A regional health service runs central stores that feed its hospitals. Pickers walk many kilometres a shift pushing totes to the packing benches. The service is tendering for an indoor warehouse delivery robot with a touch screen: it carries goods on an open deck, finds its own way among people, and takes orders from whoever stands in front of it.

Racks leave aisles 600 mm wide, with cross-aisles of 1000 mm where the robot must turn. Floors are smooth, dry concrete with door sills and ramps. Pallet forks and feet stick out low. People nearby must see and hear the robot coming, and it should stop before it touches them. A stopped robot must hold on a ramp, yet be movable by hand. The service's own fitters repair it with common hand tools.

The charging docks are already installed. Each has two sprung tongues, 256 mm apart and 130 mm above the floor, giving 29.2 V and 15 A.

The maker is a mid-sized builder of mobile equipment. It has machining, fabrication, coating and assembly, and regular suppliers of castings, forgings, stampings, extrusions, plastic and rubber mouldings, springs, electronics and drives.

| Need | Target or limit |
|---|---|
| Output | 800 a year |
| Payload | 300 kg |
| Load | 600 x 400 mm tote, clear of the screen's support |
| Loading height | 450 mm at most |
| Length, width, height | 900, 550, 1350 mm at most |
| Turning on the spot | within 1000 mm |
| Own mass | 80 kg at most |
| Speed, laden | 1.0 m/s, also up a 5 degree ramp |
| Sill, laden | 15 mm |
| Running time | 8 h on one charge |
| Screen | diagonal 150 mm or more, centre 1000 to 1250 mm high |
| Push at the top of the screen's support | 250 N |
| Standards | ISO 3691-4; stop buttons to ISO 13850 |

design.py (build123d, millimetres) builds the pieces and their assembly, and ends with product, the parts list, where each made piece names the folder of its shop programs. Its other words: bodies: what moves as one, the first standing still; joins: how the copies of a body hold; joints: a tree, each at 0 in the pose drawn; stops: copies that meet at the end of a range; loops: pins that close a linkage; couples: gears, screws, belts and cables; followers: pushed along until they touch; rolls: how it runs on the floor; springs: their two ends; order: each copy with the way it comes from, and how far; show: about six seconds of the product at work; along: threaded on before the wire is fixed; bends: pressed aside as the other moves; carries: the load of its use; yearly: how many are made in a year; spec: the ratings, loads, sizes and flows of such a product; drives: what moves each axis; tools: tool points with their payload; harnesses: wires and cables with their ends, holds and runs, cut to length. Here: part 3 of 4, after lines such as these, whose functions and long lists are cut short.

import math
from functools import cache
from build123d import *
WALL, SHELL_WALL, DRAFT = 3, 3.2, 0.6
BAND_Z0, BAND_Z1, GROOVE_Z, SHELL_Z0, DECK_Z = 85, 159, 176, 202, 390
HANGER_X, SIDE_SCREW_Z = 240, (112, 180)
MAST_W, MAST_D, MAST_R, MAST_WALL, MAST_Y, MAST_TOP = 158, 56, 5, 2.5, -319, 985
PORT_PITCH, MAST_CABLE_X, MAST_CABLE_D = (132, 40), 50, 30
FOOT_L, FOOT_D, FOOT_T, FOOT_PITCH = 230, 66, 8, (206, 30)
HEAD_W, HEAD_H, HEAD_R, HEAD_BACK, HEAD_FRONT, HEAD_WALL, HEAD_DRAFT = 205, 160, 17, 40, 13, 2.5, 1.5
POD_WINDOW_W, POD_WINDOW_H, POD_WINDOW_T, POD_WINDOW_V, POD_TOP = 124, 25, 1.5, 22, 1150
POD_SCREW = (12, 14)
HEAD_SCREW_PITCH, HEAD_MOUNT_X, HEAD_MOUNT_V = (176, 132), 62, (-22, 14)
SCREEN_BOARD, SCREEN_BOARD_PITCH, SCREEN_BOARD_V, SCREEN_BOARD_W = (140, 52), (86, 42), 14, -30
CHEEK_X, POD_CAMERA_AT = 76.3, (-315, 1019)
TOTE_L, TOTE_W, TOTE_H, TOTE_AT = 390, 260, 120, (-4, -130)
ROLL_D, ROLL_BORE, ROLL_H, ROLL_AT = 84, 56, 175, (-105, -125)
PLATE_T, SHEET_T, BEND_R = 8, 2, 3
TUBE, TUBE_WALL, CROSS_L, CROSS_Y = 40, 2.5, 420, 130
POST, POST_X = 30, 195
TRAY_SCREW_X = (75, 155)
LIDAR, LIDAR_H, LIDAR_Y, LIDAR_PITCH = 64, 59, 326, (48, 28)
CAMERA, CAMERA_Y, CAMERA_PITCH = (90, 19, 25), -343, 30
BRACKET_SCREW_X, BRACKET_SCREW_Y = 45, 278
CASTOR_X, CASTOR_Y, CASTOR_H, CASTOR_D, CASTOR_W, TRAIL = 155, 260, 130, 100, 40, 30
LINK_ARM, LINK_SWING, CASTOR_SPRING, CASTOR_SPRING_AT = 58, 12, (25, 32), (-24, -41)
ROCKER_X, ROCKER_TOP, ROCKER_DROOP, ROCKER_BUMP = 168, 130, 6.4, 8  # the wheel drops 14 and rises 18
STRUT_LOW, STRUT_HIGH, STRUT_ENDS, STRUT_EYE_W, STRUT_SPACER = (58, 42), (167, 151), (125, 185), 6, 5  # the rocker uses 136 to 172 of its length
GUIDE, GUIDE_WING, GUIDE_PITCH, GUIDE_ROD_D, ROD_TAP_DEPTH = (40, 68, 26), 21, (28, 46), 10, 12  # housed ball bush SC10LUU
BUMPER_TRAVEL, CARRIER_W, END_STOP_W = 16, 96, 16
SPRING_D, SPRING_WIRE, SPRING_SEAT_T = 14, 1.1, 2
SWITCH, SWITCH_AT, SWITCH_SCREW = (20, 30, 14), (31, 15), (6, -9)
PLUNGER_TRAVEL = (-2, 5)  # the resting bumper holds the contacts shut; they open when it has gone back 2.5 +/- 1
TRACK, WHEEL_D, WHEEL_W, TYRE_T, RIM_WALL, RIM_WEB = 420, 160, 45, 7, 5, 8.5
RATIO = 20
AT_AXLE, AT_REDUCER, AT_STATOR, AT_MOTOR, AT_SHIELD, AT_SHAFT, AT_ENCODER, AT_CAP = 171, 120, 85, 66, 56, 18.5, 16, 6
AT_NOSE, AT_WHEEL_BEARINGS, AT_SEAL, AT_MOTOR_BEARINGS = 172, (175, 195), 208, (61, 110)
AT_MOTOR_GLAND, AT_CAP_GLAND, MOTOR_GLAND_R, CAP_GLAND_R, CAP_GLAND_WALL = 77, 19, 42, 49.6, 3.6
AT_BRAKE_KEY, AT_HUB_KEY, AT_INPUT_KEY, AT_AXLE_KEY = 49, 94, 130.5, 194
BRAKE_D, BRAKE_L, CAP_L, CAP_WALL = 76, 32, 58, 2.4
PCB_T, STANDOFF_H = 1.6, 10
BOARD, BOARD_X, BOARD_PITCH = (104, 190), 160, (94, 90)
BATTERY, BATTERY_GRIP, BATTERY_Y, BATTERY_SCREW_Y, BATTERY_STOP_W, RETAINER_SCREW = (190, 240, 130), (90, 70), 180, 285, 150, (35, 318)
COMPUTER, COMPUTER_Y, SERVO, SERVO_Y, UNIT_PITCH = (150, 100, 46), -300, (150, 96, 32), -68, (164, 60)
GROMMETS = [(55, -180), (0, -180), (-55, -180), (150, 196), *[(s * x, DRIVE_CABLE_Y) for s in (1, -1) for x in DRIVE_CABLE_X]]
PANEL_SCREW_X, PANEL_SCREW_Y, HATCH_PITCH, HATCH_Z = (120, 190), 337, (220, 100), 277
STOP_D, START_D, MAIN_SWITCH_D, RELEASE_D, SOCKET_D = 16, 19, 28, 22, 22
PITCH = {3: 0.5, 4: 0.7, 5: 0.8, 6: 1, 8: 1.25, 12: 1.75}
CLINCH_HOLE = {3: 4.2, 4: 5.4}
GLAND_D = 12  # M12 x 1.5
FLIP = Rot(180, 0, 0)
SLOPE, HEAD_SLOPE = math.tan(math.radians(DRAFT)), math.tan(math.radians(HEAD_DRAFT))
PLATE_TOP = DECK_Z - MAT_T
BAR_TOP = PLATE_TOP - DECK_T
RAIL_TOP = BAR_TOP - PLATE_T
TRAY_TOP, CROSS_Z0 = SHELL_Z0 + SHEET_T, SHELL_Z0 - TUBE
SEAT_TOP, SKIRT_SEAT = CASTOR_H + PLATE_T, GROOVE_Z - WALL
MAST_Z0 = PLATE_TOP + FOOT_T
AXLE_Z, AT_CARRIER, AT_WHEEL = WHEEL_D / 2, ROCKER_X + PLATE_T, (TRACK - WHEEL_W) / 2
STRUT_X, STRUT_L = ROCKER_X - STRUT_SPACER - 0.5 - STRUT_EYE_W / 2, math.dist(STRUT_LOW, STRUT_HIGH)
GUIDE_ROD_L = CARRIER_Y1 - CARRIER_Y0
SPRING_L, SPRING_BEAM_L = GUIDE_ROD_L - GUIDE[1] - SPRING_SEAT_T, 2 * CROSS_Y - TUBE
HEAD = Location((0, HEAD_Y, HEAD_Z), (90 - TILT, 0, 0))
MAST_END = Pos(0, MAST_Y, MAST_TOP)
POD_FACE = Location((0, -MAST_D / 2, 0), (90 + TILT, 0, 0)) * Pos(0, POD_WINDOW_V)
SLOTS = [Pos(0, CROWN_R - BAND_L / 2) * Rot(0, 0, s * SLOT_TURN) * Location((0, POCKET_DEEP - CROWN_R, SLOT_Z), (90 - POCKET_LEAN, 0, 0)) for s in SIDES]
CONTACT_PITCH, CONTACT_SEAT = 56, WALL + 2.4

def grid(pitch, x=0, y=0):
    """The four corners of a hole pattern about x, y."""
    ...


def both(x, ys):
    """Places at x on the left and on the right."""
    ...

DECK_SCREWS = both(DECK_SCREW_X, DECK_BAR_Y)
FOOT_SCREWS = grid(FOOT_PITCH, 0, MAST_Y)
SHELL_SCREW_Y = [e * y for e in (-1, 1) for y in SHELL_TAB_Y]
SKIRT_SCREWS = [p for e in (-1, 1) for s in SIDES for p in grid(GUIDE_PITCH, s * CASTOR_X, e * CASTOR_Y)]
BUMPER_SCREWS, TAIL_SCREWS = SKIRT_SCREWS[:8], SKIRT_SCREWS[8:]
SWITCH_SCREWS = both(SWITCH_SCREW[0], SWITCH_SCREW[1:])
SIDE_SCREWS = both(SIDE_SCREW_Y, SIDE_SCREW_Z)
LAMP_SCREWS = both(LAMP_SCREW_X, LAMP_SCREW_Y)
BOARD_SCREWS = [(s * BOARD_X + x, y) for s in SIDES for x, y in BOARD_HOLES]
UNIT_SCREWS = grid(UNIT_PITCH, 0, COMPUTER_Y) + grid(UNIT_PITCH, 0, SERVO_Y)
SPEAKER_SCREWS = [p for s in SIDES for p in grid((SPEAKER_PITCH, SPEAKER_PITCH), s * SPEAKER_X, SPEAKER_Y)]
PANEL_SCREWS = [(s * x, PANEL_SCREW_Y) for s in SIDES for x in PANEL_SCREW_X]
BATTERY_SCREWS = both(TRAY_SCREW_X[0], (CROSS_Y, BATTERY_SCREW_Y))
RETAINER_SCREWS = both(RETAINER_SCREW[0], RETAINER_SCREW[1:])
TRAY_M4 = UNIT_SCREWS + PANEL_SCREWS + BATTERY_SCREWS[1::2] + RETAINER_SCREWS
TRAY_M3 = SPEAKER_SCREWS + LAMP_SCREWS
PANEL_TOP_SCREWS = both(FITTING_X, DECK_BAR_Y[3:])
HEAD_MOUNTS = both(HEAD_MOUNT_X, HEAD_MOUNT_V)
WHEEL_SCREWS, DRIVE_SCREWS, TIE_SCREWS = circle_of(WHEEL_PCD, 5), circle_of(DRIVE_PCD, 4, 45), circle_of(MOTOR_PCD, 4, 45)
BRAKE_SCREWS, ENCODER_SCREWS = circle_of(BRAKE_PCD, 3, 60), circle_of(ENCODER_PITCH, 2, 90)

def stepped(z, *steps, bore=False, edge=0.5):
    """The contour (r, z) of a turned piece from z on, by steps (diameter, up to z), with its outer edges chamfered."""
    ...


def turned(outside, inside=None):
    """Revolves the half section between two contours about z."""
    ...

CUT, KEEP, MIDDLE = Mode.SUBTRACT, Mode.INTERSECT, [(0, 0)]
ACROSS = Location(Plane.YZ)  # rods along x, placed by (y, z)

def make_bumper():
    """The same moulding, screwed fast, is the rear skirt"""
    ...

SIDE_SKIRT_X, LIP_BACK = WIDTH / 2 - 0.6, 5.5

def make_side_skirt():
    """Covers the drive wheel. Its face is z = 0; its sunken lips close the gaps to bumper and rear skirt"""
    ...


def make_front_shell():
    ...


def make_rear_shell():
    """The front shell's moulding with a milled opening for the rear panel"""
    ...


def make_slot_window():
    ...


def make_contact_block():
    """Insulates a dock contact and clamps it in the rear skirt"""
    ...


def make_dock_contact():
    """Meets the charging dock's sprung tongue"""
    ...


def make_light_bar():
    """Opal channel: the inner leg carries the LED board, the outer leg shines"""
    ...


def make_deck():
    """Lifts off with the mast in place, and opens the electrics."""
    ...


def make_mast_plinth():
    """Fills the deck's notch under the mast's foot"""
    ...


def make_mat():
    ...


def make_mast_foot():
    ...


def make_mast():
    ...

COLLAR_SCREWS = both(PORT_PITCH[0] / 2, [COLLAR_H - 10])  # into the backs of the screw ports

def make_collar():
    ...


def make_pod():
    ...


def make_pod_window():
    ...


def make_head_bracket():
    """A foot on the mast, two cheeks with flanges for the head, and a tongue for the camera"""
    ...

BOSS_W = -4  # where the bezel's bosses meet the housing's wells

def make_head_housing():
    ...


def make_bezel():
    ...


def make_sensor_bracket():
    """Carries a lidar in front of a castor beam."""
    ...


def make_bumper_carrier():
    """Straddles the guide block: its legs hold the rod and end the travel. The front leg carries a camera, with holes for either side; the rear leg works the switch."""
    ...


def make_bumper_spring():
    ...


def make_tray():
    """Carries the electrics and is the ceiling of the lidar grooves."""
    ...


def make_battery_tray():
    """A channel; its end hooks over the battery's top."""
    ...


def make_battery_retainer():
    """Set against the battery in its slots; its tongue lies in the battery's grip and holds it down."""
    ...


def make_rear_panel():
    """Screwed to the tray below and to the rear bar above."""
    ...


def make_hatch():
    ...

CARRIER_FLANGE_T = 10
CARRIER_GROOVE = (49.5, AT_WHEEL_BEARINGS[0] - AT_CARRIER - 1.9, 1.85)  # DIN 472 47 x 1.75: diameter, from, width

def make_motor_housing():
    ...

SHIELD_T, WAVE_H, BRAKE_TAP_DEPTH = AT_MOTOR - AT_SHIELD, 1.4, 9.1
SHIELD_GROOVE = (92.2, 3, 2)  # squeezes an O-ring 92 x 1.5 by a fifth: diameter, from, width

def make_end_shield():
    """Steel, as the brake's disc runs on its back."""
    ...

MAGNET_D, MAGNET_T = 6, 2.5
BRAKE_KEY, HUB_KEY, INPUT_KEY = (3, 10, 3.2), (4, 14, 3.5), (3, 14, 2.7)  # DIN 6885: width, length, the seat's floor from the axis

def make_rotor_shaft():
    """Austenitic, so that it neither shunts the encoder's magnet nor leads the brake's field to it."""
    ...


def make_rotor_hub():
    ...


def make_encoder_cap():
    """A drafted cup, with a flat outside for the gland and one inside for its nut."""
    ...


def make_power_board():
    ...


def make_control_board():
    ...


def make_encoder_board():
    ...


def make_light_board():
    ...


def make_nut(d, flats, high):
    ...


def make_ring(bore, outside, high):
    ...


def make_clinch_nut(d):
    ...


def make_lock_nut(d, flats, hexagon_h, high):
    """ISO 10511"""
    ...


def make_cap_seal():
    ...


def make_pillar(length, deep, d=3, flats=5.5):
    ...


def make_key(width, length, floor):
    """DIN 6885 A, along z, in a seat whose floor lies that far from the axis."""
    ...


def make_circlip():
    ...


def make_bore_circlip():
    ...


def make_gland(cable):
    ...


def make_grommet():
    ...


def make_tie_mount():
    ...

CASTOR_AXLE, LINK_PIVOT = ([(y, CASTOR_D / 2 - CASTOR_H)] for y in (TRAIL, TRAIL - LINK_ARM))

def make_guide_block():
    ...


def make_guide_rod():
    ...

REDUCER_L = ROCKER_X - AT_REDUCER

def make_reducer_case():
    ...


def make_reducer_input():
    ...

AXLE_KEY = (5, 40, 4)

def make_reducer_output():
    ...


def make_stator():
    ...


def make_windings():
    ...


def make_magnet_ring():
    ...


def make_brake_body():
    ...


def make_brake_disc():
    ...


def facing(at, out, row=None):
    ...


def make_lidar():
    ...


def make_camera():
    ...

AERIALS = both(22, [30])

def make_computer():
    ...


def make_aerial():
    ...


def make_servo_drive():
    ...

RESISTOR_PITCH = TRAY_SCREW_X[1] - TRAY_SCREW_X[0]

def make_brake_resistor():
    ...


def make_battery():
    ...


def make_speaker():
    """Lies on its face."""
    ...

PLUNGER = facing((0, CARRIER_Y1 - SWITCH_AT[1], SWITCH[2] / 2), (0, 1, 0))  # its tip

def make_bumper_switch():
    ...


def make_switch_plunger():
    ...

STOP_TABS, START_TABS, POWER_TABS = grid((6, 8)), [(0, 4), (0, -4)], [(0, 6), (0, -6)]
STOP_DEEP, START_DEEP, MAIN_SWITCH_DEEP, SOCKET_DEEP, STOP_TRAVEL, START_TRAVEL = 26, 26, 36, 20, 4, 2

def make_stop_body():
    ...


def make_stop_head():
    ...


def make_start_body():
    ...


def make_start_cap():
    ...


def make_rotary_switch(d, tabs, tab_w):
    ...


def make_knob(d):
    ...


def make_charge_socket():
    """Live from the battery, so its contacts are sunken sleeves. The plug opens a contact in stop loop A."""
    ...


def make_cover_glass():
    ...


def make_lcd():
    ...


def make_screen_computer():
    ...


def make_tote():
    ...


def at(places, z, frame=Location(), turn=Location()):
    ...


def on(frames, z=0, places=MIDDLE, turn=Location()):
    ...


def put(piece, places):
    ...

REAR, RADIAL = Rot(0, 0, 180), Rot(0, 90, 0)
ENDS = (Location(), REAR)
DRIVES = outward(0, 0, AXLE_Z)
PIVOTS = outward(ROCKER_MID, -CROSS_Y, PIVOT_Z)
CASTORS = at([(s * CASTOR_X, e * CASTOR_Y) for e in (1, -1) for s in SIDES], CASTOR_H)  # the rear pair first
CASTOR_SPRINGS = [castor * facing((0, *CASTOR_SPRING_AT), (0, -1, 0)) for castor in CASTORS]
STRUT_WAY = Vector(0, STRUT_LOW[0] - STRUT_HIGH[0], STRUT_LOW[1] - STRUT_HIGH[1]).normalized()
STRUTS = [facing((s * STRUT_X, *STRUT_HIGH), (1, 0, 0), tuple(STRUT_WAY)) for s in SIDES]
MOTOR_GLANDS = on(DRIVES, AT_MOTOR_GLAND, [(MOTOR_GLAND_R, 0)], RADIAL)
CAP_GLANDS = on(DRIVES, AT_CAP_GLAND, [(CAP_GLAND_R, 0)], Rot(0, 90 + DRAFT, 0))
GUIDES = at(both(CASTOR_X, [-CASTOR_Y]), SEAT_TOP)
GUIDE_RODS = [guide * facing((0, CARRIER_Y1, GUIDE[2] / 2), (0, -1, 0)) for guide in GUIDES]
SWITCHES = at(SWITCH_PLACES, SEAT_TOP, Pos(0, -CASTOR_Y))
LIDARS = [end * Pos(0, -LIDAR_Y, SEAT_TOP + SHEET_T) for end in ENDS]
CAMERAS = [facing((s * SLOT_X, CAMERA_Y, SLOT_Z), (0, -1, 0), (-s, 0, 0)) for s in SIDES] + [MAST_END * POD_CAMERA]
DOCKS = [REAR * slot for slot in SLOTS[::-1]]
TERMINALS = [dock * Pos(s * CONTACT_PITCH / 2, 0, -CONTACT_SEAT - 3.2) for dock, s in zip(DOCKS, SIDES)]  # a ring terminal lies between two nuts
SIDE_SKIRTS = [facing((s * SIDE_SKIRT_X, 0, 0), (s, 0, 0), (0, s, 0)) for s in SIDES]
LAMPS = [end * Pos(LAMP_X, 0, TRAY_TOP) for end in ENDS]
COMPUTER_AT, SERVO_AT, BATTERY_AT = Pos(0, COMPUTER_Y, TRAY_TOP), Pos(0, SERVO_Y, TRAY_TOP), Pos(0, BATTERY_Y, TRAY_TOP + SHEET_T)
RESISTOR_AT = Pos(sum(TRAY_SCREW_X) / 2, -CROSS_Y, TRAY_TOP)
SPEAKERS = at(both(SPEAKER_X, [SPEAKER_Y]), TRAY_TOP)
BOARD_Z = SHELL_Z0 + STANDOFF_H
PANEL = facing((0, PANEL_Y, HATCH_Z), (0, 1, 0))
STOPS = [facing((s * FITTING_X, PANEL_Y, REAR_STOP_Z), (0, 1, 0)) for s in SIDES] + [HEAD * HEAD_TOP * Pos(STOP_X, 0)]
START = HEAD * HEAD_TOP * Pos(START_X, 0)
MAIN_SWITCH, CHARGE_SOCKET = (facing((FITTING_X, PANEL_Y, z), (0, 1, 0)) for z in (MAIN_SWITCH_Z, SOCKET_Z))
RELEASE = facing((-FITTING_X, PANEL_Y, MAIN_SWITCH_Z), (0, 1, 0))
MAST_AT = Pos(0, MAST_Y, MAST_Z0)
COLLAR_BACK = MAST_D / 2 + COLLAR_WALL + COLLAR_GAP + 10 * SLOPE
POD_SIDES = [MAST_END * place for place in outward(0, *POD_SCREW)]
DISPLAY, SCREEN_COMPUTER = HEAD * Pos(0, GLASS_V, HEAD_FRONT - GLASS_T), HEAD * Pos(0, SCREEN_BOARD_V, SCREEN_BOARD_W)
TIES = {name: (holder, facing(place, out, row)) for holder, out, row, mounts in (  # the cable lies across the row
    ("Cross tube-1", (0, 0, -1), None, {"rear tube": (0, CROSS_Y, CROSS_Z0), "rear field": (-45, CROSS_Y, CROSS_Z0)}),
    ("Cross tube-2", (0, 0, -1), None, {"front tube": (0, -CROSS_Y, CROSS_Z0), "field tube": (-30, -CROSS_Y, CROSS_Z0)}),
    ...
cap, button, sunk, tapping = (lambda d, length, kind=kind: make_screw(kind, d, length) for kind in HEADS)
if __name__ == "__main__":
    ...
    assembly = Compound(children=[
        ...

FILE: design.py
        *put(make_circlip(), on(DRIVES, AT_WHEEL_BEARINGS[0] - 1.25)),  # Circlip
        *put(make_bore_circlip(), on(DRIVES, AT_CARRIER + CARRIER_GROOVE[1])),  # Bore circlip
        *put(cap(8, 30), on(DRIVES, AT_CARRIER + CARRIER_FLANGE_T, DRIVE_SCREWS)),  # Drive screw
        *put(make_reducer_case(), on(DRIVES, AT_REDUCER)),  # Reducer case
        *put(make_reducer_input(), on(DRIVES, AT_REDUCER)),  # Reducer input
        *put(make_reducer_output(), on(DRIVES, AT_REDUCER)),  # Reducer output
        *put(make_key(*AXLE_KEY), on(DRIVES, AT_AXLE_KEY)),  # Axle key
        *put(make_motor_housing(), on(DRIVES, AT_MOTOR)),  # Motor housing
        *put(make_stator(), on(DRIVES, AT_STATOR)),  # Motor stator
        *put(make_windings(), on(DRIVES, AT_STATOR)),  # Motor windings
        *put(make_magnet_ring(), on(DRIVES, AT_STATOR - 2)),  # Motor rotor
        *put(make_rotor_hub(), on(DRIVES, AT_STATOR - 2)),  # Rotor hub
        *put(make_rotor_shaft(), on(DRIVES, AT_SHAFT)),  # Rotor shaft
        *put(make_key(*BRAKE_KEY), on(DRIVES, AT_BRAKE_KEY)),  # Brake key
        *put(make_key(*HUB_KEY), on(DRIVES, AT_HUB_KEY)),  # Hub key
        *put(make_key(*INPUT_KEY), on(DRIVES, AT_INPUT_KEY)),  # Shaft key
        *put(make_ring(10, 15.1, 8), [d * Pos(0, 0, s) for d in DRIVES for s in AT_MOTOR_BEARINGS]),  # Motor bearing inner
        *put(make_ring(15.2, 26, 8), [d * Pos(0, 0, s) for d in DRIVES for s in AT_MOTOR_BEARINGS]),  # Motor bearing outer
        *put(make_ring(21.4, 25.6, WAVE_H), on(DRIVES, AT_MOTOR_BEARINGS[0] - WAVE_H)),  # Wave washer
        *put(make_end_shield(), on(DRIVES, AT_SHIELD)),  # End shield
        *put(make_cap_seal(), on(DRIVES, AT_SHIELD + SHIELD_GROOVE[1] + SHIELD_GROOVE[2] / 2)),  # Cap seal
        *put(cap(4, 70), on(DRIVES, AT_SHIELD, TIE_SCREWS, FLIP)),  # Motor screw
        *put(make_brake_body(), on(DRIVES, AT_SHIELD, turn=FLIP)),  # Brake body
        *put(make_brake_disc(), on(DRIVES, AT_SHIELD, turn=FLIP)),  # Brake disc
        *put(cap(4, 40), on(DRIVES, AT_SHIELD - BRAKE_L, BRAKE_SCREWS, FLIP)),  # Brake screw
        *put(make_ring(0, MAGNET_D, MAGNET_T), on(DRIVES, AT_SHAFT)),  # Encoder magnet
        *put(make_pillar(AT_SHIELD - AT_ENCODER, 7), on(DRIVES, AT_SHIELD, ENCODER_SCREWS, FLIP)),  # Encoder pillar
        *put(make_encoder_board(), on(DRIVES, AT_ENCODER - PCB_T)),  # Encoder board
        *put(make_pillar(6, 4.5), on(DRIVES, AT_ENCODER - PCB_T, ENCODER_SCREWS, FLIP)),  # Cap pillar
        *put(make_encoder_cap(), on(DRIVES, AT_CAP)),  # Encoder cap
        *put(button(3, 6), on(DRIVES, AT_CAP, ENCODER_SCREWS, FLIP)),  # Cap screw
        *put(make_gland(7), MOTOR_GLANDS),  # Motor gland
        *put(make_gland(5), CAP_GLANDS),  # Encoder gland
        *put(make_nut(GLAND_D, 15, 4), on(CAP_GLANDS, -CAP_GLAND_WALL, turn=FLIP)),  # Gland nut

        *put(make_sensor_bracket(), on(ENDS, SEAT_TOP)),  # Sensor bracket
        *put(button(4, 8), on(ENDS, SEAT_TOP + SHEET_T, both(BRACKET_SCREW_X, [-BRACKET_SCREW_Y]))),  # Bracket screw
        *put(make_lidar(), LIDARS),  # Lidar
        *put(button(3, 8), on(LIDARS, -SHEET_T, grid(LIDAR_PITCH), FLIP)),  # Lidar screw
        *put(make_camera(), CAMERAS),  # Camera
        *put(button(3, 8), on(CAMERAS, -SHEET_T, both(CAMERA_PITCH / 2, [0]), FLIP)),  # Camera screw
        *put(make_guide_block(), GUIDES),  # Guide block
        *put(cap(4, 25), on(GUIDES, GUIDE_WING, grid(GUIDE_PITCH))),  # Guide screw
        *put(make_bumper_carrier(), GUIDES),  # Bumper carrier
        *put(make_clinch_nut(4), at(BUMPER_SCREWS, SKIRT_SEAT - SHEET_T, turn=FLIP)),  # Skirt nut
        *put(make_guide_rod(), GUIDE_RODS),  # Guide rod
        *put(button(5, 10), on(GUIDE_RODS, GUIDE_ROD_L + SHEET_T) + on(GUIDE_RODS, -SHEET_T, turn=FLIP)),  # Rod screw
        *put(make_ring(10.5, 20, SPRING_SEAT_T), on(GUIDE_RODS, GUIDE[1])),  # Guide washer
        *put(make_bumper_spring(), on(GUIDE_RODS, GUIDE[1] + SPRING_SEAT_T)),  # Bumper spring
        *put(make_bumper_switch(), SWITCHES),  # Bumper switch
        *put(make_switch_plunger(), on(SWITCHES, turn=PLUNGER)),  # Switch plunger
        *put(button(3, 20), on(SWITCHES, SWITCH[2], SWITCH_SCREWS)),  # Switch screw
        Location() * make_bumper(),  # Bumper-1
        *put(make_slot_window(), SLOTS),  # Slot window
        *put(make_pillar(SKIRT_SEAT - SEAT_TOP, 9, 4, 7), at(TAIL_SCREWS, SEAT_TOP)),  # Skirt pillar
        REAR * make_bumper(),  # Rear skirt-1
        *put(button(4, 8), at(SKIRT_SCREWS, GROOVE_Z)),  # Skirt screw
        *put(make_contact_block(), DOCKS),  # Contact block
        *put(make_dock_contact(), DOCKS),  # Dock contact
        *put(make_ring(0, 4, 18), on(DOCKS, SHEET_T, both(CONTACT_PITCH / 2, [0]), FLIP)),  # Contact stud
        *put(make_nut(4, 7, 3.2), on(DOCKS, -CONTACT_SEAT, both(CONTACT_PITCH / 2, [0]), FLIP)),  # Contact nut
        *put(make_lock_nut(4, 7, 3.2, 5), on(TERMINALS, -0.8, turn=FLIP)),  # Terminal nut
        *put(make_side_skirt(), SIDE_SKIRTS),  # Side skirt
        *put(button(4, 8), on(SIDE_SKIRTS, HANGER_X + WALL - SIDE_SKIRT_X, SIDE_SCREWS)),  # Side screw

        Location() * make_tray(),  # Tray-1
        *put(make_clinch_nut(4), at(TRAY_M4, SHELL_Z0, turn=FLIP)),  # Tray nut
        *put(make_clinch_nut(3), at(TRAY_M3, SHELL_Z0, turn=FLIP)),  # Small tray nut
        *put(make_ring(3, CLINCH_HOLE[3], STANDOFF_H), at(BOARD_SCREWS, SHELL_Z0)),  # Board standoff
        *put(button(4, 12), at(both(TRAY_SCREW_X[1], [CROSS_Y]) + [(-x, -CROSS_Y) for x in TRAY_SCREW_X], TRAY_TOP)),  # Tray screw
        *put(make_grommet(), at(GROMMETS, TRAY_TOP)),  # Grommet
        *put(make_tie_mount(), [place for _, place in TIES.values()]),  # Tie mount
        Pos(BOARD_X, 0, BOARD_Z) * make_power_board(),  # Power board-1
        Pos(-BOARD_X, 0, BOARD_Z) * make_control_board(),  # Control board-1
        *put(button(3, 6), at(BOARD_SCREWS, BOARD_Z + PCB_T)),  # Board screw
        COMPUTER_AT * make_computer(),  # Computer-1
        *put(make_aerial(), at(AERIALS, COMPUTER[2], COMPUTER_AT)),  # Aerial
        SERVO_AT * make_servo_drive(),  # Servo drive-1
        *put(button(4, 8), at(UNIT_SCREWS, TRAY_TOP + SHEET_T)),  # Unit screw
        RESISTOR_AT * make_brake_resistor(),  # Brake resistor-1
        *put(button(4, 16), at(both(RESISTOR_PITCH / 2, [0]), SHEET_T, RESISTOR_AT)),  # Resistor screw
        *put(make_speaker(), SPEAKERS),  # Loudspeaker
        *put(button(3, 6), at(SPEAKER_SCREWS, TRAY_TOP + SHEET_T)),  # Speaker screw

        *put(make_light_bar(), LAMPS),  # Light bar
        *put(make_light_board(), [lamp * Pos(2, 0, 11) * ACROSS for lamp in LAMPS]),  # Light board
        *put(button(3, 6), at(LAMP_SCREWS, TRAY_TOP + 2)),  # Light screw
        Pos(0, 0, TRAY_TOP) * make_battery_tray(),  # Battery tray-1
        *put(button(4, 16), at(BATTERY_SCREWS[::2], TRAY_TOP + SHEET_T)),  # Long battery tray screw
        *put(button(4, 8), at(BATTERY_SCREWS[1::2], TRAY_TOP + SHEET_T)),  # Battery tray screw
        BATTERY_AT * make_battery(),  # Battery-1
        Pos(0, RETAINER_SCREW[1], TRAY_TOP + SHEET_T) * make_battery_retainer(),  # Battery retainer-1
        *put(turned(stepped(-10, (4, 0), (16, 3.5))), at(RETAINER_SCREWS, TRAY_TOP + 2 * SHEET_T)),  # Thumb screw
        Location() * make_rear_panel(),  # Rear panel-1
        *put(button(4, 8), at(PANEL_SCREWS, TRAY_TOP + SHEET_T)),  # Panel screw
        *put(make_clinch_nut(4), at(PANEL_TOP_SCREWS, RAIL_TOP - SHEET_T, turn=FLIP)),  # Panel nut
        *put(sunk(4, 16), at(PANEL_TOP_SCREWS, BAR_TOP)),  # Panel top screw
        *put(make_clinch_nut(4), at(grid(HATCH_PITCH), -SHEET_T, PANEL, FLIP)),  # Hatch nut
        PANEL * make_hatch(),  # Hatch-1
        *put(button(4, 8), at(grid(HATCH_PITCH), SHEET_T, PANEL)),  # Hatch screw
        *put(make_stop_body(), STOPS),  # Stop body
        *put(make_stop_head(), STOPS),  # Stop head
        *put(make_nut(STOP_D, 19, 4), on(STOPS[:2], -SHEET_T, turn=FLIP) + on(STOPS[2:], -HEAD_WALL, turn=FLIP)),  # Stop nut
        MAIN_SWITCH * make_rotary_switch(MAIN_SWITCH_D, POWER_TABS, 6.3),  # Main switch-1
        MAIN_SWITCH * make_knob(MAIN_SWITCH_D),  # Main switch knob-1
        *put(make_nut(MAIN_SWITCH_D, 33, 5), on([MAIN_SWITCH], -SHEET_T, turn=FLIP)),  # Main switch nut
        RELEASE * make_rotary_switch(RELEASE_D, STOP_TABS, 2.8),  # Release switch-1
        RELEASE * make_knob(RELEASE_D),  # Release knob-1
        *put(make_nut(RELEASE_D, 26, 4), on([RELEASE], -SHEET_T, turn=FLIP)),  # Release nut
        CHARGE_SOCKET * make_charge_socket(),  # Charge socket-1
        *put(make_nut(SOCKET_D, 26, 4), on([CHARGE_SOCKET], -SHEET_T, turn=FLIP)),  # Charge socket nut

        Location() * make_front_shell(),  # Front shell-1
        REAR * make_rear_shell(),  # Rear shell-1
        *put(button(4, 16), at(both(POST_X, SHELL_SCREW_Y), RAIL_TOP + SHELL_WALL)),  # Shell screw
        Pos(0, 0, BAR_TOP) * make_deck(),  # Deck-1
        *put(sunk(6, 16), at(DECK_SCREWS, PLATE_TOP)),  # Deck screw
        Pos(0, 0, PLATE_TOP) * make_mat(),  # Mat-1

        Pos(0, 0, BAR_TOP) * make_mast_plinth(),  # Mast plinth-1
        Pos(0, MAST_Y, PLATE_TOP) * make_mast_foot(),  # Mast foot-1
        *put(button(6, 20), at(FOOT_SCREWS, MAST_Z0)),  # Foot screw
        MAST_AT * make_mast(),  # Mast-1
        *put(sunk(6, 25), at(grid(PORT_PITCH), -FOOT_T, MAST_AT, FLIP)),  # Mast screw
        MAST_AT * make_collar(),  # Collar-1
        *put(button(3, 6), [MAST_AT * facing((x, COLLAR_BACK, z), (0, 1, 0)) for x, z in COLLAR_SCREWS]),  # Collar screw
        MAST_END * make_head_bracket(),  # Head bracket-1
        *put(cap(6, 16), at(grid(PORT_PITCH), SHEET_T, MAST_END)),  # Head bracket screw
        *put(make_clinch_nut(4), at(HEAD_MOUNTS, -HEAD_BACK - SHEET_T, HEAD, FLIP)),  # Head nut
        *put(make_clinch_nut(3), on(POD_SIDES, CHEEK_X - SHEET_T, turn=FLIP)),  # Pod nut
        MAST_END * make_pod(),  # Pod-1
        MAST_END * POD_FACE * Pos(0, 0, -POD_WINDOW_T) * make_pod_window(),  # Pod window-1
        *put(button(3, 8), on(POD_SIDES, MAST_W / 2 + SLOPE * POD_SCREW[1])),  # Pod screw
        HEAD * make_head_housing(),  # Head housing-1
        *put(make_ring(4.3, 16, 1.2), at(HEAD_MOUNTS, HEAD_WALL - HEAD_BACK, HEAD)),  # Head washer
        *put(button(4, 10), at(HEAD_MOUNTS, HEAD_WALL - HEAD_BACK + 1.2, HEAD)),  # Head screw
        START * make_start_body(),  # Start button-1
        START * make_start_cap(),  # Start cap-1
        *put(make_nut(START_D, 22, 3), on([START], -HEAD_WALL, turn=FLIP)),  # Start nut
        SCREEN_COMPUTER * make_screen_computer(),  # Screen computer-1
        *put(tapping(2.9, 8), at(grid(SCREEN_BOARD_PITCH), PCB_T, SCREEN_COMPUTER)),  # Screen computer screw
        HEAD * make_bezel(),  # Bezel-1
        DISPLAY * make_cover_glass(),  # Cover glass-1
        DISPLAY * make_lcd(),  # Display-1
        *put(turned([(2, -6), (2, 0)], [(1.5, -6), (1.5, 0)]), at(grid(HEAD_SCREW_PITCH), BOSS_W, HEAD, FLIP)),  # Bezel insert
        *put(cap(3, 8), at(grid(HEAD_SCREW_PITCH), BOSS_W - HEAD_WALL, HEAD, FLIP)),  # Bezel screw

        Pos(*TOTE_AT, DECK_Z) * make_tote(),  # Tote-1
        Pos(*ROLL_AT, DECK_Z + 3) * make_ring(ROLL_BORE, ROLL_D, ROLL_H),  # Film roll-1
    ])


# ================================================================ Product
def each(name, *numbers):
    """Copies by number: each("Pin", 3) gives 1 to 3, each("Pin", 4, 6) gives 4 to 6."""
    return [f"{name}-{k}" for k in range(numbers[0] if len(numbers) > 1 else 1, numbers[-1] + 1)]


def of(side, *names, n=1):
    """The n copies of each piece that belong to side 1 or 2."""
    return [copy for name in names for copy in each(name, n * side - n + 1, n * side)]


def point(frame, *local):
    return [round(v, 3) for v in (frame * Pos(*local or (0, 0, 0))).position]


def way(frame, *local):
    return [round(v, 5) for v in (frame * Pos(*local or (0, 0, 1))).position - frame.position]


def threads(d, places, z0, z1, frame=Location(), male=False, pitch=None):
    return [{"male": male, "d": d, "pitch": pitch or PITCH[d], "from": point(frame, x, y, z0), "to": point(frame, x, y, z1)} for x, y in places]


def made(material, finish, *names):
    return {name: {"folder": name.lower().replace(" ", "_"), "material": material, "finish": finish} for name in names}


def standard(size, *names):
    return {name: {"bought": size} for name in names}


def unit(title, *parts):
    """A bought unit; each part is (name, material, finish, grams) and perhaps its threads."""
    return {p[0]: {"bought": title, "material": p[1], "finish": p[2], "grams": p[3], **({"threads": p[4]} if p[4:] else {})} for p in parts}


def barrel_thread(d, pitch, length=12):
    return threads(d, MIDDLE, 0, -length, male=True, pitch=pitch)


def nut_thread(d, pitch, high):
    return threads(d, MIDDLE, 0, high, pitch=pitch)


STEEL, ALU, WHITE, BLACK = "mild steel S235", "aluminium 6061-T6", "#eeeeea plastic", "black plastic"
PIECES = {
    **made(STEEL, "black paint", "Spar", "Cross tube", "Spring beam", "Castor beam", "Stop plate", "Pivot lug", "Strut lug", "Post", "Post cap", "Deck rail", "Deck bar", "Mast bar",
           "Rear bar", "Skirt hanger", "Rocker plate", "Pivot boss"),
    **made("structural steel S355", "#eeeeea paint", "Mast foot", "Rear panel"),
    **made("structural steel S355", "zinc steel", "Bumper carrier", "Battery tray", "Battery retainer", "Head bracket"),
    **made("steel DC01", "black paint", "Sensor bracket"),
    **made("steel DC01", "#eeeeea paint", "Hatch"),
    **made("steel C45", "blackened steel", "Pivot pin", "Axle", "Bearing spacer", "End shield"),
    **made("stainless steel 304", "stainless steel", "Rotor shaft"),
    **made(ALU, "aluminium", "Hub carrier", "Motor housing", "Rotor hub"),
    **made("aluminium A356", "aluminium", "Rim"),
    **made(ALU, "#3a3836 paint", "Deck", "Mast plinth"),
    **made("aluminium 5052-H32", "aluminium", "Tray"),
    **made("aluminium 6063-T6", "#eeeeea paint", "Mast"),
    **made("PC-ABS", WHITE, "Front shell", "Rear shell", "Bumper", "Rear skirt", "Side skirt", "Collar", "Pod", "Head housing", "Bezel"),
    **made("PBT-GF30 V0", BLACK, "Encoder cap", "Contact block"),
    **made("PC", "#101014 plastic", "Slot window"),  # both windows are a neutral smoke tint that passes 70% of visible and infrared light; the unlit room behind makes them look black
    **made("acrylic", "#101014 plastic", "Pod window"),
    **made("PC", "#5aa9ff plastic", "Light bar"),
    **made("TPU", "dark grey plastic", "Tyre"),
    **made("rubber NBR", "#3a3836 plastic", "Mat"),
    **made("copper", "nickel", "Dock contact"),
    **made("spring steel", "steel", "Bumper spring"),
    **made("FR4", "green", "Power board", "Control board", "Encoder board", "Light board"),
    **made(STEEL, "black paint", "Beam stiffener"),

    **standard("ISO4762 M8x12", "Rail screw"), **standard("ISO4762 M8x30", "Drive screw"), **standard("ISO4762 M6x16", "Wheel screw", "Head bracket screw"),
    **standard("ISO4762 M4x70", "Motor screw"), **standard("ISO4762 M4x40", "Brake screw"), **standard("ISO4762 M4x25", "Guide screw"), **standard("ISO4762 M3x8", "Bezel screw"),
    **standard("ISO7380 M8x10", "Castor screw"), **standard("ISO7380 M6x20", "Foot screw"), **standard("ISO7380 M5x10", "Rod screw"), **standard("ISO7380 M4x10", "Head screw"),
    **standard("ISO7380 M4x8", "Bracket screw", "Skirt screw", "Side screw", "Unit screw", "Battery tray screw", "Panel screw", "Hatch screw"),
    **standard("ISO7380 M4x16", "Resistor screw", "Long battery tray screw", "Shell screw"), **standard("STUD M4x18", "Contact stud"), **standard("ORING 92x1.5", "Cap seal"),
    **standard("ISO7380 M4x12", "Tray screw"), **standard("ISO7380 M3x8", "Lidar screw", "Camera screw", "Pod screw"),
    **standard("ISO7380 M3x6", "Cap screw", "Board screw", "Speaker screw", "Light screw", "Collar screw"),
    **standard("ISO10642 M6x16", "Deck screw"), **standard("ISO10642 M6x25", "Mast screw"), **standard("ISO10642 M4x16", "Panel top screw"), **standard("ISO10511 M4", "Terminal nut"),
    **standard("ISO7380 M3x20", "Switch screw"), **standard("TAPPING 2.9x8", "Screen computer screw"),
    **standard("ISO10511 M12", "Pivot nut"), **standard("ISO7089 M12", "Pivot washer"), **standard("ISO7089 M10", "Guide washer"), **standard("ISO4032 M4", "Contact nut"),
    **standard("CLINCH M4", "Skirt nut", "Panel nut", "Tray nut", "Hatch nut", "Head nut"), **standard("CLINCH M3", "Small tray nut", "Pod nut"),
    **standard("STANDOFF M3x10", "Board standoff"), **standard("INSERT M3x6", "Bezel insert"), **standard("MAGNET 6x2.5", "Encoder magnet"),  # magnetised across its diameter
    **standard("BEARING 6005", "Wheel bearing inner", "Wheel bearing outer"), **standard("BEARING 6000", "Motor bearing inner", "Motor bearing outer"),  # both 2RS

    **unit("flanged composite bush 20 x 23 x 16.5, flange 30", ("Pivot bush", "steel with bronze and PTFE lining", "bronze", 16)),
    **unit("rubber buffer with stud 20 x 9, M6 x 8", ("Buffer", "rubber", "black rubber", 7, threads(6, MIDDLE, 0, 8, male=True))),
    **unit("polyurethane spring with stud 32 x 34, M6 x 8, 200 N/mm, stroke 12", ("Load spring", "polyurethane rubber", "#b5651d plastic", 38, barrel_thread(6, 1, PLATE_T))),
    **unit("damped gas spring with eyes 6/15, stroke 60, length 185, 100 N", ("Gas spring tube", STEEL, "black paint", 58), ("Gas spring rod", "steel C45", "chrome", 30)),
    **unit("nylon spacer sleeve 6.2 x 10 x 5", ("Strut spacer", "PA6", BLACK, 0.3)),
    **unit("large or penny washer M4, 16 x 1.2, zinc steel", ("Head washer", STEEL, "zinc steel", 1.8)),
    **unit("ribbed open bushing for a 30 mm hole", ("Cable bushing", "PA6", BLACK, 2.2)),
    **unit("flush rivet nut M4, small countersunk head 7, grip to 3", ("Rivet nut", "zinc steel", "zinc steel", 1.1, threads(4, MIDDLE, -4.2, -8.7))),
    **unit("shoulder screw 6 x 12, M5, ISO 7379, 12.9", ("Strut screw", "alloy steel", "blackened steel", 7, barrel_thread(5, 0.8, 9.5))),
    **unit("housed linear ball bush 10, long, block 40 x 68 x 26, 588 N", ("Guide block", "aluminium", "aluminium", 180)),
    **unit("hardened linear shaft 10 h6 x 115, both ends tapped M5",
           ("Guide rod", "hardened shaft steel", "chrome", 67, nut_thread(5, 0.8, ROD_TAP_DEPTH) + threads(5, MIDDLE, GUIDE_ROD_L, GUIDE_ROD_L - ROD_TAP_DEPTH))),
    **unit("steel hexagon pillar M4 x 35, with stud", ("Skirt pillar", "zinc steel", "zinc steel", 11, barrel_thread(4, 0.7, 6) + threads(4, MIDDLE, 35, 26))),
    **unit("knurled thumb screw M4 x 10, low, head 16 x 3.5", ("Thumb screw", "stainless steel 303", "stainless steel", 6, barrel_thread(4, 0.7, 10))),
    **unit("spring-loaded swivel castor, top plate 100 x 85, 100 x 40 polyurethane, trail 30, 250 kg; at the wheel: preload 100 N, 53 N/mm, travel 12",
           ("Castor plate", "zinc steel", "zinc steel", 295), ("Castor fork", "zinc steel", "zinc steel", 500), ("Castor link", "zinc steel", "zinc steel", 210),
           ("Castor spring", "polyurethane rubber", "#b5651d plastic", 19), ("Castor wheel", "polyurethane on aluminium", "dark grey plastic", 540)),
    **unit("rotary shaft seal 30 x 42 x 7, type A, nbr", ("Shaft seal", "rubber NBR", "black rubber", 8)),
    **unit("shaft circlip DIN 471 25 x 1.2, groove 23.9 x 1.3", ("Circlip", "spring steel", "blackened steel", 1.8)),
    **unit("bore circlip DIN 472 47 x 1.75, groove 49.5 x 1.85", ("Bore circlip", "spring steel", "blackened steel", 6.5)),
    **unit("parallel key DIN 6885 A 5 x 5 x 40", ("Axle key", "steel C45", "steel", 7.6)),
    **unit("parallel key DIN 6885 A 4 x 4 x 14", ("Hub key", "steel C45", "steel", 1.6)),
    **unit("parallel key DIN 6885 A 3 x 3 x 10", ("Brake key", "steel C45", "steel", 0.66)),
    **unit("parallel key DIN 6885 A 3 x 3 x 14", ("Shaft key", "steel C45", "steel", 0.94)),
    **unit("wave spring washer for bearing 6000, 25.6 x 21.4 x 0.3, 40 N", ("Wave washer", "spring steel", "steel", 0.4)),
    **unit("planetary gearbox 72 mm, two stages, 20:1, 40 N m rated, 70 N m peak, keyed bore 9, keyed shaft 14",
           ("Reducer case", "steel", "blackened steel", 820, threads(8, DRIVE_SCREWS, REDUCER_L, REDUCER_L - 12) + threads(4, TIE_SCREWS, 0, 10)),
           ("Reducer input", "steel", "steel", 40), ("Reducer output", "steel", "steel", 290)),
    **unit("frameless brushless motor 70 x 18, bore 40, 24 V, 375 W, 1.25 N m at 2860 rpm, peak 3.5 N m", ("Motor stator", "laminated silicon steel", "steel", 161),
           ("Motor windings", "copper, potted", "copper", 110), ("Motor rotor", "steel ring with neodymium magnets", "nickel", 112)),
    **unit("power-off holding brake 76 x 32, 2 N m, 24 V 15 W, keyed bore 10", ("Brake body", STEEL, "zinc steel", 597), ("Brake disc", "steel hub, disc with linings", "black paint", 53)),
    **unit("brass hexagon pillar M3 x 40, with stud", ("Encoder pillar", "brass", "brass", 9, barrel_thread(3, 0.5, 6) + threads(3, MIDDLE, 40, 33))),
    **unit("brass hexagon pillar M3 x 6, with stud", ("Cap pillar", "brass", "brass", 1.4, barrel_thread(3, 0.5, 6) + threads(3, MIDDLE, 6, 1.5))),
    **unit("nylon cable gland M12 x 1.5 for cables to 7 mm", ("Motor gland", "PA6", "grey plastic", 4, barrel_thread(GLAND_D, 1.5, 8))),
    **unit("nylon cable gland M12 x 1.5 for cables to 5 mm", ("Encoder gland", "PA6", "grey plastic", 4, barrel_thread(GLAND_D, 1.5, 8))),
    **unit("gland locknut M12 x 1.5, nylon", ("Gland nut", "PA6", "grey plastic", 1, nut_thread(GLAND_D, 1.5, 4))),
    **unit("rubber grommet for a 30 mm hole, 30 x 24, 2 mm panel", ("Grommet", "rubber", "black rubber", 4.2)),
    **unit("self-adhesive cable tie mount 19 x 19", ("Tie mount", "PA6", BLACK, 0.8)),
    **unit("2D lidar, 270 degrees, 25 m, Ethernet with PoE, two protective-field contacts, 3 W", ("Lidar", "PC and aluminium", "#101014 plastic", 220, threads(3, grid(LIDAR_PITCH), 0, 7))),
    **unit("depth and colour camera 90 x 19 x 25, USB 3, 2 W", ("Camera", "aluminium", "black paint", 70, threads(3, both(CAMERA_PITCH / 2, [0]), 0, 7))),
    **unit("plunger interlock switch 30 x 20 x 14, 2 NO, 5 A, travel 7, 4 N, with leads", ("Bumper switch", "PBT", BLACK, 10), ("Switch plunger", "acetal (POM)", "red plastic", 0.6)),
    **unit("fanless navigation computer 12 V 25 W, with PoE, USB 3, CAN, radio and audio amplifier",
           ("Computer", "aluminium", "dark grey paint", 900, threads(6.35, AERIALS, COMPUTER[2], COMPUTER[2] + 6, male=True, pitch=0.706))),
    **unit("rod aerial 2.4 and 5 GHz, SMA", ("Aerial", "TPU", BLACK, 8, nut_thread(6.35, 0.706, 7))),
    **unit("dual servo drive 24 V, 2 x 20 A, peak 50 A, CANopen, SPI encoders, two STO inputs, 12 V logic supply, fused chopper", ("Servo drive", "aluminium", "black paint", 520)),
    **unit("aluminium-clad brake resistor 5 ohm, 50 W", ("Brake resistor", "aluminium", "brass", 70)),
    **unit("loudspeaker 78 mm square, 4 ohm, 10 W", ("Loudspeaker", "zinc steel", "zinc steel", 178)),
    **unit("LiFePO4 battery pack 25.6 V 40 Ah, with protection board, 35 A fuse, thermistor and CAN", ("Battery", "cells in an ABS case", "#27415f plastic", 10400)),
    **unit("emergency stop button 16 mm, 24 mm head, twist release, 2 NC", ("Stop body", "PA6", "light grey plastic", 10, barrel_thread(STOP_D, 1)), ("Stop head", "PA6", "#d0142c plastic", 5),
           ("Stop nut", "PA6", "grey plastic", 1.5, nut_thread(STOP_D, 1, 4))),
    **unit("momentary push button for a 19 mm hole, raised 24 mm collar, 5 A", ("Start button", "stainless steel 304", "stainless steel", 22, barrel_thread(START_D, 1)),
           ("Start cap", "stainless steel 304", "stainless steel", 4), ("Start nut", "brass", "nickel", 4, nut_thread(START_D, 1, 3))),
    **unit("rotary battery main switch 32 V 50 A, with detents", ("Main switch", "PA6", BLACK, 45, barrel_thread(MAIN_SWITCH_D, 1.5)), ("Main switch knob", "PA6", "red plastic", 7),
           ("Main switch nut", "PA6", BLACK, 3, nut_thread(MAIN_SWITCH_D, 1.5, 5))),
    **unit("panel selector switch 22 mm, 2 positions, maintained, 1 NO + 1 NC, 32 V 5 A", ("Release switch", "PA6", BLACK, 25, barrel_thread(RELEASE_D, 1)), ("Release knob", "PA6", "yellow plastic", 6),
           ("Release nut", "PA6", BLACK, 2, nut_thread(RELEASE_D, 1, 4))),
    **unit("panel charging socket 22 mm, 2 female poles, 32 V 20 A, with break contact", ("Charge socket", "PA6", BLACK, 18, barrel_thread(SOCKET_D, 1)),
           ("Charge socket nut", "brass", "nickel", 5, nut_thread(SOCKET_D, 1, 4))),
    **unit("7 inch touch display 1024 x 600 with bonded cover glass, 2 W", ("Cover glass", "glass", "#0c0c12 paint", 25), ("Display", "glass and steel", "#2f3f9e paint", 170)),
    **unit("single-board screen computer 12 V 5 W, Ethernet, MIPI display port", ("Screen computer", "FR4", "green paint", 70)),
    **unit("stacking tote 390 x 260 x 120", ("Tote", "PP", "#dc0a2d plastic", 620)),
    **unit("roll of stretch film 84 x 175", ("Film roll", "LDPE", "#cfc9c6 plastic", 480)),
}
PIECES["Rear skirt"]["folder"] = "bumper"
for name in ("Deck screw", "Foot screw", "Hatch screw", "Side screw", "Pod screw", "Collar screw"):
    PIECES[name]["finish"] = "zinc steel"
for name in ("Tote", "Film roll"):
    PIECES[name]["prop"] = True
for name in ("Circlip", "Bore circlip", "Wave washer"):
    PIECES[name]["flexible"] = True

SIDE_NAMES = {1: "left", 2: "right"}
X, Y, Z = [1, 0, 0], [0, 1, 0], [0, 0, 1]
FRONT, BELOW = [0, -1, 0], [0, 0, -1]


def joined(how, holder, copies):
    return [[copy, holder, how] for copy in copies]


def joint(name, kind, parent, frame, axis=None, **words):
    return {"name": name, "type": kind, "on": parent, "moves": name, "at": point(frame), "axis": axis or way(frame), **words}


def step(copies, way_in=None, travel=40):
    return {"put": [copies] if isinstance(copies, str) else copies, **({"from": way_in, "travel": travel} if way_in else {})}


def tie_steps(*holders):
    return [step(f"Tie mount-{k}", Z, 70) if holder == "Mast-1" else step(f"Tie mount-{k}", way(frame)) for k, (holder, frame) in enumerate(TIES.values(), 1) if holder in holders]


def group(name, *steps):
    return {"group": name, "steps": list(steps)}


BODIES = {"chassis": ["Spar-1"],
          "bumper": ["Bumper-1", *each("Slot window", 2), *each("Bumper carrier", 2), *each("Guide rod", 2), *each("Rod screw", 4), *each("Skirt nut", 8), *each("Skirt screw", 8),
                     *each("Camera", 2), *each("Camera screw", 4)],
          "start": ["Start cap-1"], "main switch": ["Main switch knob-1"], "brake release": ["Release knob-1"]}
JOINTS = [joint("bumper", "slide", "chassis", Pos(0, -CASTOR_Y, SEAT_TOP + GUIDE[2] / 2), Y, range=[0, BUMPER_TRAVEL]),
          joint("start", "slide", "chassis", START * FLIP, range=[0, START_TRAVEL]),
          joint("main switch", "hinge", "chassis", MAIN_SWITCH, range=[0, 90], holds_by=["Main switch knob-1", "Main switch-1"]),
          joint("brake release", "hinge", "chassis", RELEASE, range=[0, 90], holds_by=["Release knob-1", "Release switch-1"])]
for k, name in enumerate(("left stop", "right stop", "head stop"), 1):
    BODIES[name] = [f"Stop head-{k}"]
    JOINTS.append(joint(name, "slide", "chassis", STOPS[k - 1] * FLIP, range=[0, STOP_TRAVEL]))  # it latches, and a twist frees it
END_STOPS = [{"joint": "bumper", "at": travel, "between": ["Bumper carrier-1", stop]} for travel, stop in ((0, "Guide block-1"), (BUMPER_TRAVEL, "Castor beam-1"))]

# Welds are MIG fillets, before coating. Screws, studs and pillars in metal go in with medium threadlocker, but for the thumb screws
JOINS = [*[j for spar in each("Spar", 2) for j in joined("weld", spar, each("Cross tube", 2) + each("Castor beam", 2) + each("Beam stiffener", 2))],
         *[[f"Beam stiffener-{k}", f"Castor beam-{k}", "weld"] for k in (1, 2)],
         *joined("weld", "Cross tube-1", [*each("Spring beam", 2), *each("Strut lug", 2), *each("Skirt hanger", 2), "Post-1", "Post-3"]),
         *joined("weld", "Cross tube-2", [*each("Spring beam", 2), *each("Pivot lug", 4), *each("Stop plate", 2), *each("Skirt hanger", 3, 4), "Post-2", "Post-4"]),
         *[[f"Post cap-{k}", f"Post-{k}", "weld"] for k in range(1, 5)],
         *[j for rail in each("Deck rail", 2) for j in joined("weld", rail, [*each("Deck bar", 2), "Rear bar-1", "Mast bar-1"])],
         *[j for k, tube in enumerate(each("Cross tube", 2) + each("Deck rail", 2), 1) for j in joined("crimp", tube, of(k, "Rivet nut", n=4))],  # set blind
         *joined("press", "Mast bar-1", each("Cable bushing", 2)),
         *joined("press", "Tray-1", each("Tray nut", len(TRAY_M4)) + each("Small tray nut", len(TRAY_M3)) + each("Board standoff", 12)),
         *joined("press", "Rear panel-1", each("Hatch nut", 4) + each("Panel nut", 2)),
         *joined("press", "Head bracket-1", each("Head nut", 4) + each("Pod nut", 2)),
         *joined("press", "Bezel-1", each("Bezel insert", 4)),  # knurled, and melted in
         *joined("snap", "Tray-1", each("Grommet", len(GROMMETS))), *[[f"Tie mount-{k}", holder, "glue"] for k, (holder, _) in enumerate(TIES.values(), 1)],
         *joined("glue", "Bumper-1", each("Slot window", 2)), ["Pod window-1", "Pod-1", "glue"], ["Cover glass-1", "Bezel-1", "glue"], ["Mat-1", "Deck-1", "glue"],
         ["Tote-1", "Mat-1", "rests"], ["Film roll-1", "Tote-1", "rests"]]
LOOPS, COUPLES, MOTORS, FOLLOWERS, SPRINGS, BENDS, BENCH, RUNNING_GEAR, BUMPER_GUIDES = [], [], [], [], [], [], [], [], []

for k, side in SIDE_NAMES.items():
    drive, out, inboard = DRIVES[k - 1], way(DRIVES[k - 1]), way(DRIVES[k - 1] * FLIP)
    one = lambda name, k=k: f"{name}-{k}"
    near, far = 2 * k - 1, 2 * k  # of two on one shaft, the inboard and the outboard
    rocker, wheel, rotor, strut, plunger, switch = (f"{side} {name}" for name in ("rocker", "wheel", "rotor", "strut", "strut rod", "switch plunger"))
    BODIES[rocker] = [*of(k, "Rocker plate", "Load spring", "Pivot boss", "Hub carrier", "Bore circlip", "Shaft seal", "Reducer case", "Motor housing", "Motor stator", "Motor windings",
                          "Wave washer", "End shield", "Cap seal", "Brake body", "Encoder board", "Encoder cap", "Motor gland", "Encoder gland", "Gland nut"),
                      *of(k, "Pivot bush", "Wheel bearing outer", "Motor bearing outer", "Encoder pillar", "Cap pillar", "Cap screw", n=2), *of(k, "Brake screw", n=3),
                      *of(k, "Drive screw", "Motor screw", n=4), *of(k + 2, "Stop plate", "Strut screw", "Strut spacer")]
    BODIES[wheel] = [*of(k, "Axle", "Rim", "Tyre", "Bearing spacer", "Circlip", "Axle key", "Reducer output"), *of(k, "Wheel bearing inner", n=2), *of(k, "Wheel screw", n=5)]
    BODIES[rotor] = [*of(k, "Rotor shaft", "Rotor hub", "Motor rotor", "Reducer input", "Brake disc", "Encoder magnet", "Shaft key", "Hub key", "Brake key"), *of(k, "Motor bearing inner", n=2)]
    BODIES.update({strut: [one("Gas spring tube")], plunger: [one("Gas spring rod")], switch: [one("Switch plunger")]})
    JOINTS += [joint(rocker, "hinge", "chassis", PIVOTS[k - 1], X, range=[-ROCKER_DROOP, ROCKER_BUMP], holds_by="load"),
               joint(wheel, "hinge", rocker, drive * Pos(0, 0, TRACK / 2), X), joint(rotor, "hinge", rocker, drive * Pos(0, 0, AT_STATOR), X),
               joint(strut, "hinge", "chassis", STRUTS[k - 1]),
               # the gas pushes the rod out with 100 N and presses the drive wheel down
               joint(plunger, "slide", strut, STRUTS[k - 1] * Pos(100, 0), list(STRUT_WAY), range=[round(end - STRUT_L, 1) for end in STRUT_ENDS]),
               joint(switch, "slide", "chassis", SWITCHES[k - 1] * PLUNGER * Pos(0, 0, -6), range=list(PLUNGER_TRAVEL))]
    END_STOPS.append({"joint": rocker, "at": -ROCKER_DROOP, "between": [one("Rocker plate"), one("Buffer")]})
    BENDS.append([one("Load spring"), one("Spring beam")])
    LOOPS.append({"between": [plunger, rocker], "at": point(STRUTS[k - 1], STRUT_L, 0, 0), "axis": X})
    COUPLES.append({"follows": rotor, "drive": wheel, "ratio": RATIO, "between": [one("Reducer input"), one("Reducer output")], "unit": True})
    MOTORS.append({"joint": wheel, "by": [one("Motor stator"), one("Motor rotor")], "rated": 22, "peak": 56, "speed": 860, "brake": True})
    FOLLOWERS.append({"joint": switch, "between": [one("Switch plunger"), one("Bumper carrier")], "toward": 1})
    SPRINGS.append({"copy": one("Bumper spring"), "from": ["chassis", point(GUIDE_RODS[k - 1], 0, 0, GUIDE_ROD_L - SPRING_L)],
                    "to": ["bumper", point(GUIDE_RODS[k - 1], 0, 0, GUIDE_ROD_L)]})
    JOINS += [*joined("weld", one("Rocker plate"), [one("Pivot boss"), f"Stop plate-{k + 2}"]), *joined("press", one("Pivot boss"), of(k, "Pivot bush", n=2)),
              [one("Tyre"), one("Rim"), "overmould"], [one("Circlip"), one("Axle"), "snap"], [one("Bore circlip"), one("Hub carrier"), "snap"],
              *joined("press", one("Hub carrier"), [one("Shaft seal"), *of(k, "Wheel bearing outer", n=2)]), *joined("press", one("Axle"), of(k, "Wheel bearing inner", n=2)),
              *joined("press", one("Rotor shaft"), [one("Rotor hub"), *of(k, "Motor bearing inner", n=2)]),
              [one("Motor stator"), one("Motor housing"), "glue"], [one("Motor rotor"), one("Rotor hub"), "glue"], [one("Encoder magnet"), one("Rotor shaft"), "glue"],
              *joined("press", one("Bumper carrier"), of(k, "Skirt nut", n=4)), *joined("press", one("Dock contact"), of(k, "Contact stud", n=2)), [one("Light board"), one("Light bar"), "glue"]]
    BENCH += [
        group(f"{side} armature", step(one("Rotor shaft")), step(one("Hub key"), Y, 10), step(one("Rotor hub"), inboard, 100), step(one("Motor rotor"), inboard, 100),
              step(of(near, "Motor bearing inner", "Motor bearing outer"), inboard, 60), step(of(far, "Motor bearing inner", "Motor bearing outer"), out), step(of(k, "Shaft key", "Brake key"), Y, 10)),
        group(f"{side} motor", step(one("Motor housing")), step(of(k, "Motor stator", "Motor windings"), inboard, 60), step(one("Motor gland"), Y), step(f"@{side} armature", inboard, 90),
              step(one("Wave washer"), inboard, 60), step(one("End shield"), inboard, 60), step(one("Cap seal"), inboard, 60),
              step(of(k, "Reducer case", "Reducer input", "Reducer output"), out), step(of(k, "Motor screw", n=4), inboard, 80), step(one("Axle key"), Y, 15),
              step(of(k, "Brake body", "Brake disc"), inboard, 50), step(of(k, "Brake screw", n=3), inboard, 50), step(one("Encoder magnet"), inboard),
              step(of(k, "Encoder pillar", n=2), inboard), step(one("Encoder board"), inboard), step(of(k, "Cap pillar", n=2), inboard),
              group(f"{side} cap", step(one("Encoder cap")), step(one("Encoder gland"), way(CAP_GLANDS[k - 1])), step(one("Gland nut"), way(CAP_GLANDS[k - 1] * FLIP), 15)),
              step(f"@{side} cap", inboard, 70), step(of(k, "Cap screw", n=2), inboard)),
        group(f"{side} hub", step(one("Hub carrier")), step(one("Shaft seal"), out), step(of(far, "Wheel bearing inner", "Wheel bearing outer"), inboard, 50), step(one("Axle"), out, 60),
              step(one("Bearing spacer"), inboard), step(of(near, "Wheel bearing inner", "Wheel bearing outer"), inboard), step(one("Circlip"), inboard), step(one("Bore circlip"), inboard)),
        group(f"{side} tyred rim", step(one("Rim")), {"put": [one("Tyre")], "in_place": "poured"}),  # injected round the primed rim
        group(f"{side} bogie", step(one("Rocker plate")), step(one("Pivot boss"), out, 60), step(f"Stop plate-{k + 2}", Z), step(f"Pivot bush-{near}", out), step(f"Pivot bush-{far}", inboard),
              step(f"@{side} hub", out), step(f"@{side} motor", inboard, 50), step(of(k, "Drive screw", n=4), out, 70), step(f"@{side} tyred rim", out, 50), step(of(k, "Wheel screw", n=5), out),
              step(one("Load spring"), Z), step(f"Strut spacer-{k + 2}", inboard), step(of(k, "Gas spring tube", "Gas spring rod"), Y), step(f"Strut screw-{k + 2}", inboard)),
        group(f"{side} carrier", step(one("Bumper carrier")), step(of(k, "Skirt nut", n=4), BELOW), step(one("Camera"), FRONT), step(of(k, "Camera screw", n=2), Y)),
        group(f"{side} light", step(one("Light bar")), step(one("Light board"), Z))]
    RUNNING_GEAR += [step(f"@{side} bogie", BELOW, 200), step(one("Pivot pin"), out, 110), step(one("Pivot washer"), inboard, 25), step(one("Pivot nut"), inboard, 25),
                     step(one("Strut spacer"), Y, 20), step(one("Strut screw"), out)]
    BUMPER_GUIDES += [step(one("Guide block"), Z), step(of(k, "Guide screw", n=4), Z), step(of(k, "Bumper switch", "Switch plunger"), Z), step(of(k, "Switch screw", n=2), Z),
                      step(one("Guide rod"), FRONT, 120), step(one("Guide washer"), FRONT, 60), step(one("Bumper spring"), FRONT, 60), step(f"@{side} carrier", Z, 60),
                      step(one("Rod screw"), FRONT), step(f"Rod screw-{k + 2}", Y, 20)]

CASTOR_NAMES, CASTOR_PARTS = ("rear left", "rear right", "front left", "front right"), ("Castor plate", "Castor fork", "Castor link", "Castor spring", "Castor wheel")
for k, (name, castor, spring) in enumerate(zip(CASTOR_NAMES, CASTORS, CASTOR_SPRINGS), 1):
    swivel, link, wheel = (f"{name} {part}" for part in ("swivel", "link", "castor"))
    BODIES.update({swivel: of(k, "Castor fork", "Castor spring"), link: [f"Castor link-{k}"], wheel: [f"Castor wheel-{k}"]})
    JOINTS += [joint(swivel, "hinge", "chassis", castor * Pos(0, 0, -10)), joint(link, "hinge", swivel, castor * Pos(0, *LINK_PIVOT[0]), X, range=[0, LINK_SWING], holds_by="load"),
               joint(wheel, "hinge", link, castor * Pos(0, *CASTOR_AXLE[0]), X)]
    END_STOPS.append({"joint": link, "at": 0, "between": of(k, "Castor link", "Castor fork")})
    SPRINGS.append({"copy": f"Castor spring-{k}", "from": [link, point(spring)], "to": [swivel, point(spring, 0, 0, CASTOR_SPRING[1])]})  # 117 N/mm, fitted with 150 N

FACE, BACK, CROWN_WAY, POD_WAY = way(HEAD), way(HEAD * FLIP), way(START), way(MAST_END * POD_FACE)
ORDER = [
    step("Cross tube-2"), step(each("Stop plate", 2), BELOW), step(each("Pivot lug", 4), BELOW), step(each("Spar", 2), BELOW, 60), step("Cross tube-1", Z, 60), step(each("Strut lug", 2), Y),
    step(each("Spring beam", 2), Z), step(each("Skirt hanger", 2), FRONT), step(each("Skirt hanger", 3, 4), Y), step(each("Castor beam", 2), BELOW), step(each("Beam stiffener", 2), Z),
    step(each("Post", 4), Z), step(each("Post cap", 4), Z),
    step(each("Rivet nut", 8), Z), *tie_steps(*each("Cross tube", 2), *each("Castor beam", 2), *each("Beam stiffener", 2), *each("Spar", 2)),
    *BENCH, *BUMPER_GUIDES, step(each("Buffer", 2), BELOW), *RUNNING_GEAR,
    *[step(of(k, *CASTOR_PARTS), BELOW) for k in range(1, 5)], step(each("Castor screw", 16), BELOW, 20),
    *[s for k in (1, 2) for s in (group(f"lidar {k}", step(f"Sensor bracket-{k}"), step(f"Lidar-{k}", Z), step(of(k, "Lidar screw", n=4), BELOW)), step(f"@lidar {k}", Z))],
    step(each("Bracket screw", 4), Z), step(each("Skirt pillar", 8), Z),
    group("bumper", step("Bumper-1"), *[step(f"Slot window-{k}", way(SLOTS[k - 1] * FLIP)) for k in (1, 2)]), step("@bumper", FRONT, 240),
    group("rear skirt", step("Rear skirt-1"), *[s for k, dock in enumerate(DOCKS, 1) for s in (
        group(f"contact {k}", step(f"Dock contact-{k}"), step(of(k, "Contact stud", n=2), way(dock))), step(f"Contact block-{k}", way(dock * FLIP)), step(f"@contact {k}", way(dock)),
        step(of(k, "Contact nut", n=2), way(dock * FLIP)), step(f"Terminal nut-{k}", way(dock * FLIP)))]),
    step("@rear skirt", Y, 240), step(each("Skirt screw", 16), Z),
    group("tray", step("Tray-1"), step(each("Tray nut", len(TRAY_M4)) + each("Small tray nut", len(TRAY_M3)) + each("Board standoff", 12), BELOW),
          step(each("Grommet", len(GROMMETS)), Z), *tie_steps("Tray-1"),
          step(["Power board-1", "Control board-1"], Z), step(each("Board screw", 12), Z), step(["Computer-1", "Servo drive-1"], Z), step(each("Unit screw", 8), Z, 60), step(each("Aerial", 2), Z),
          step(each("Loudspeaker", 2), Z), step(each("Speaker screw", 8), Z), step("@left light", Z), step("@right light", Z), step(each("Light screw", len(LAMP_SCREWS)), Z)),
    step("@tray", Z, 260), step(each("Tray screw", 4), Z), step("Brake resistor-1", Z), step(each("Resistor screw", 2), Z),
    group("battery tray", step("Battery tray-1"), *tie_steps("Battery tray-1")), step("@battery tray", Z), step(each("Battery tray screw", 2) + each("Long battery tray screw", 2), Z),
    group("rear panel", step("Rear panel-1"), step(each("Hatch nut", 4), FRONT), step(each("Panel nut", 2), BELOW), *tie_steps("Rear panel-1"),
          *[step(of(k, "Stop body", "Stop head"), Y) for k in (1, 2)], step(each("Stop nut", 2), FRONT),
          step(["Main switch-1", "Main switch knob-1"], Y, 50), step("Main switch nut-1", FRONT, 50), step("Charge socket-1", Y), step("Charge socket nut-1", FRONT),
          step(["Release switch-1", "Release knob-1"], Y, 50), step("Release nut-1", FRONT, 50)),
    step("@rear panel", Z), step(each("Panel screw", 4), Z),
    step("Battery-1", Y, 320), step("Battery retainer-1", Y, 80), step(each("Thumb screw", 2), Z),
    group("deck frame", step("Mast bar-1"), step(each("Deck rail", 2), BELOW), step([*each("Deck bar", 2), "Rear bar-1"], Z),
          step(each("Rivet nut", 9, 16), Z), step(each("Cable bushing", 2), BELOW), *tie_steps("Mast bar-1")),
    step("@deck frame", Z), step(each("Rail screw", 4), Z, 60), step(each("Panel top screw", 2), Z),

    step("Front shell-1", Z, 200), step("Rear shell-1", Z, 200), step(each("Shell screw", 8), Z),
    step("Side skirt-1", X), step(each("Side screw", 4), X), step("Side skirt-2", [-1, 0, 0]), step(each("Side screw", 5, 8), [-1, 0, 0]), step("Mast plinth-1", Z),
    group("head bracket", step("Head bracket-1"), step(each("Head nut", 4), BACK, 15), step("Pod nut-1", [-1, 0, 0], 15), step("Pod nut-2", X, 15)),
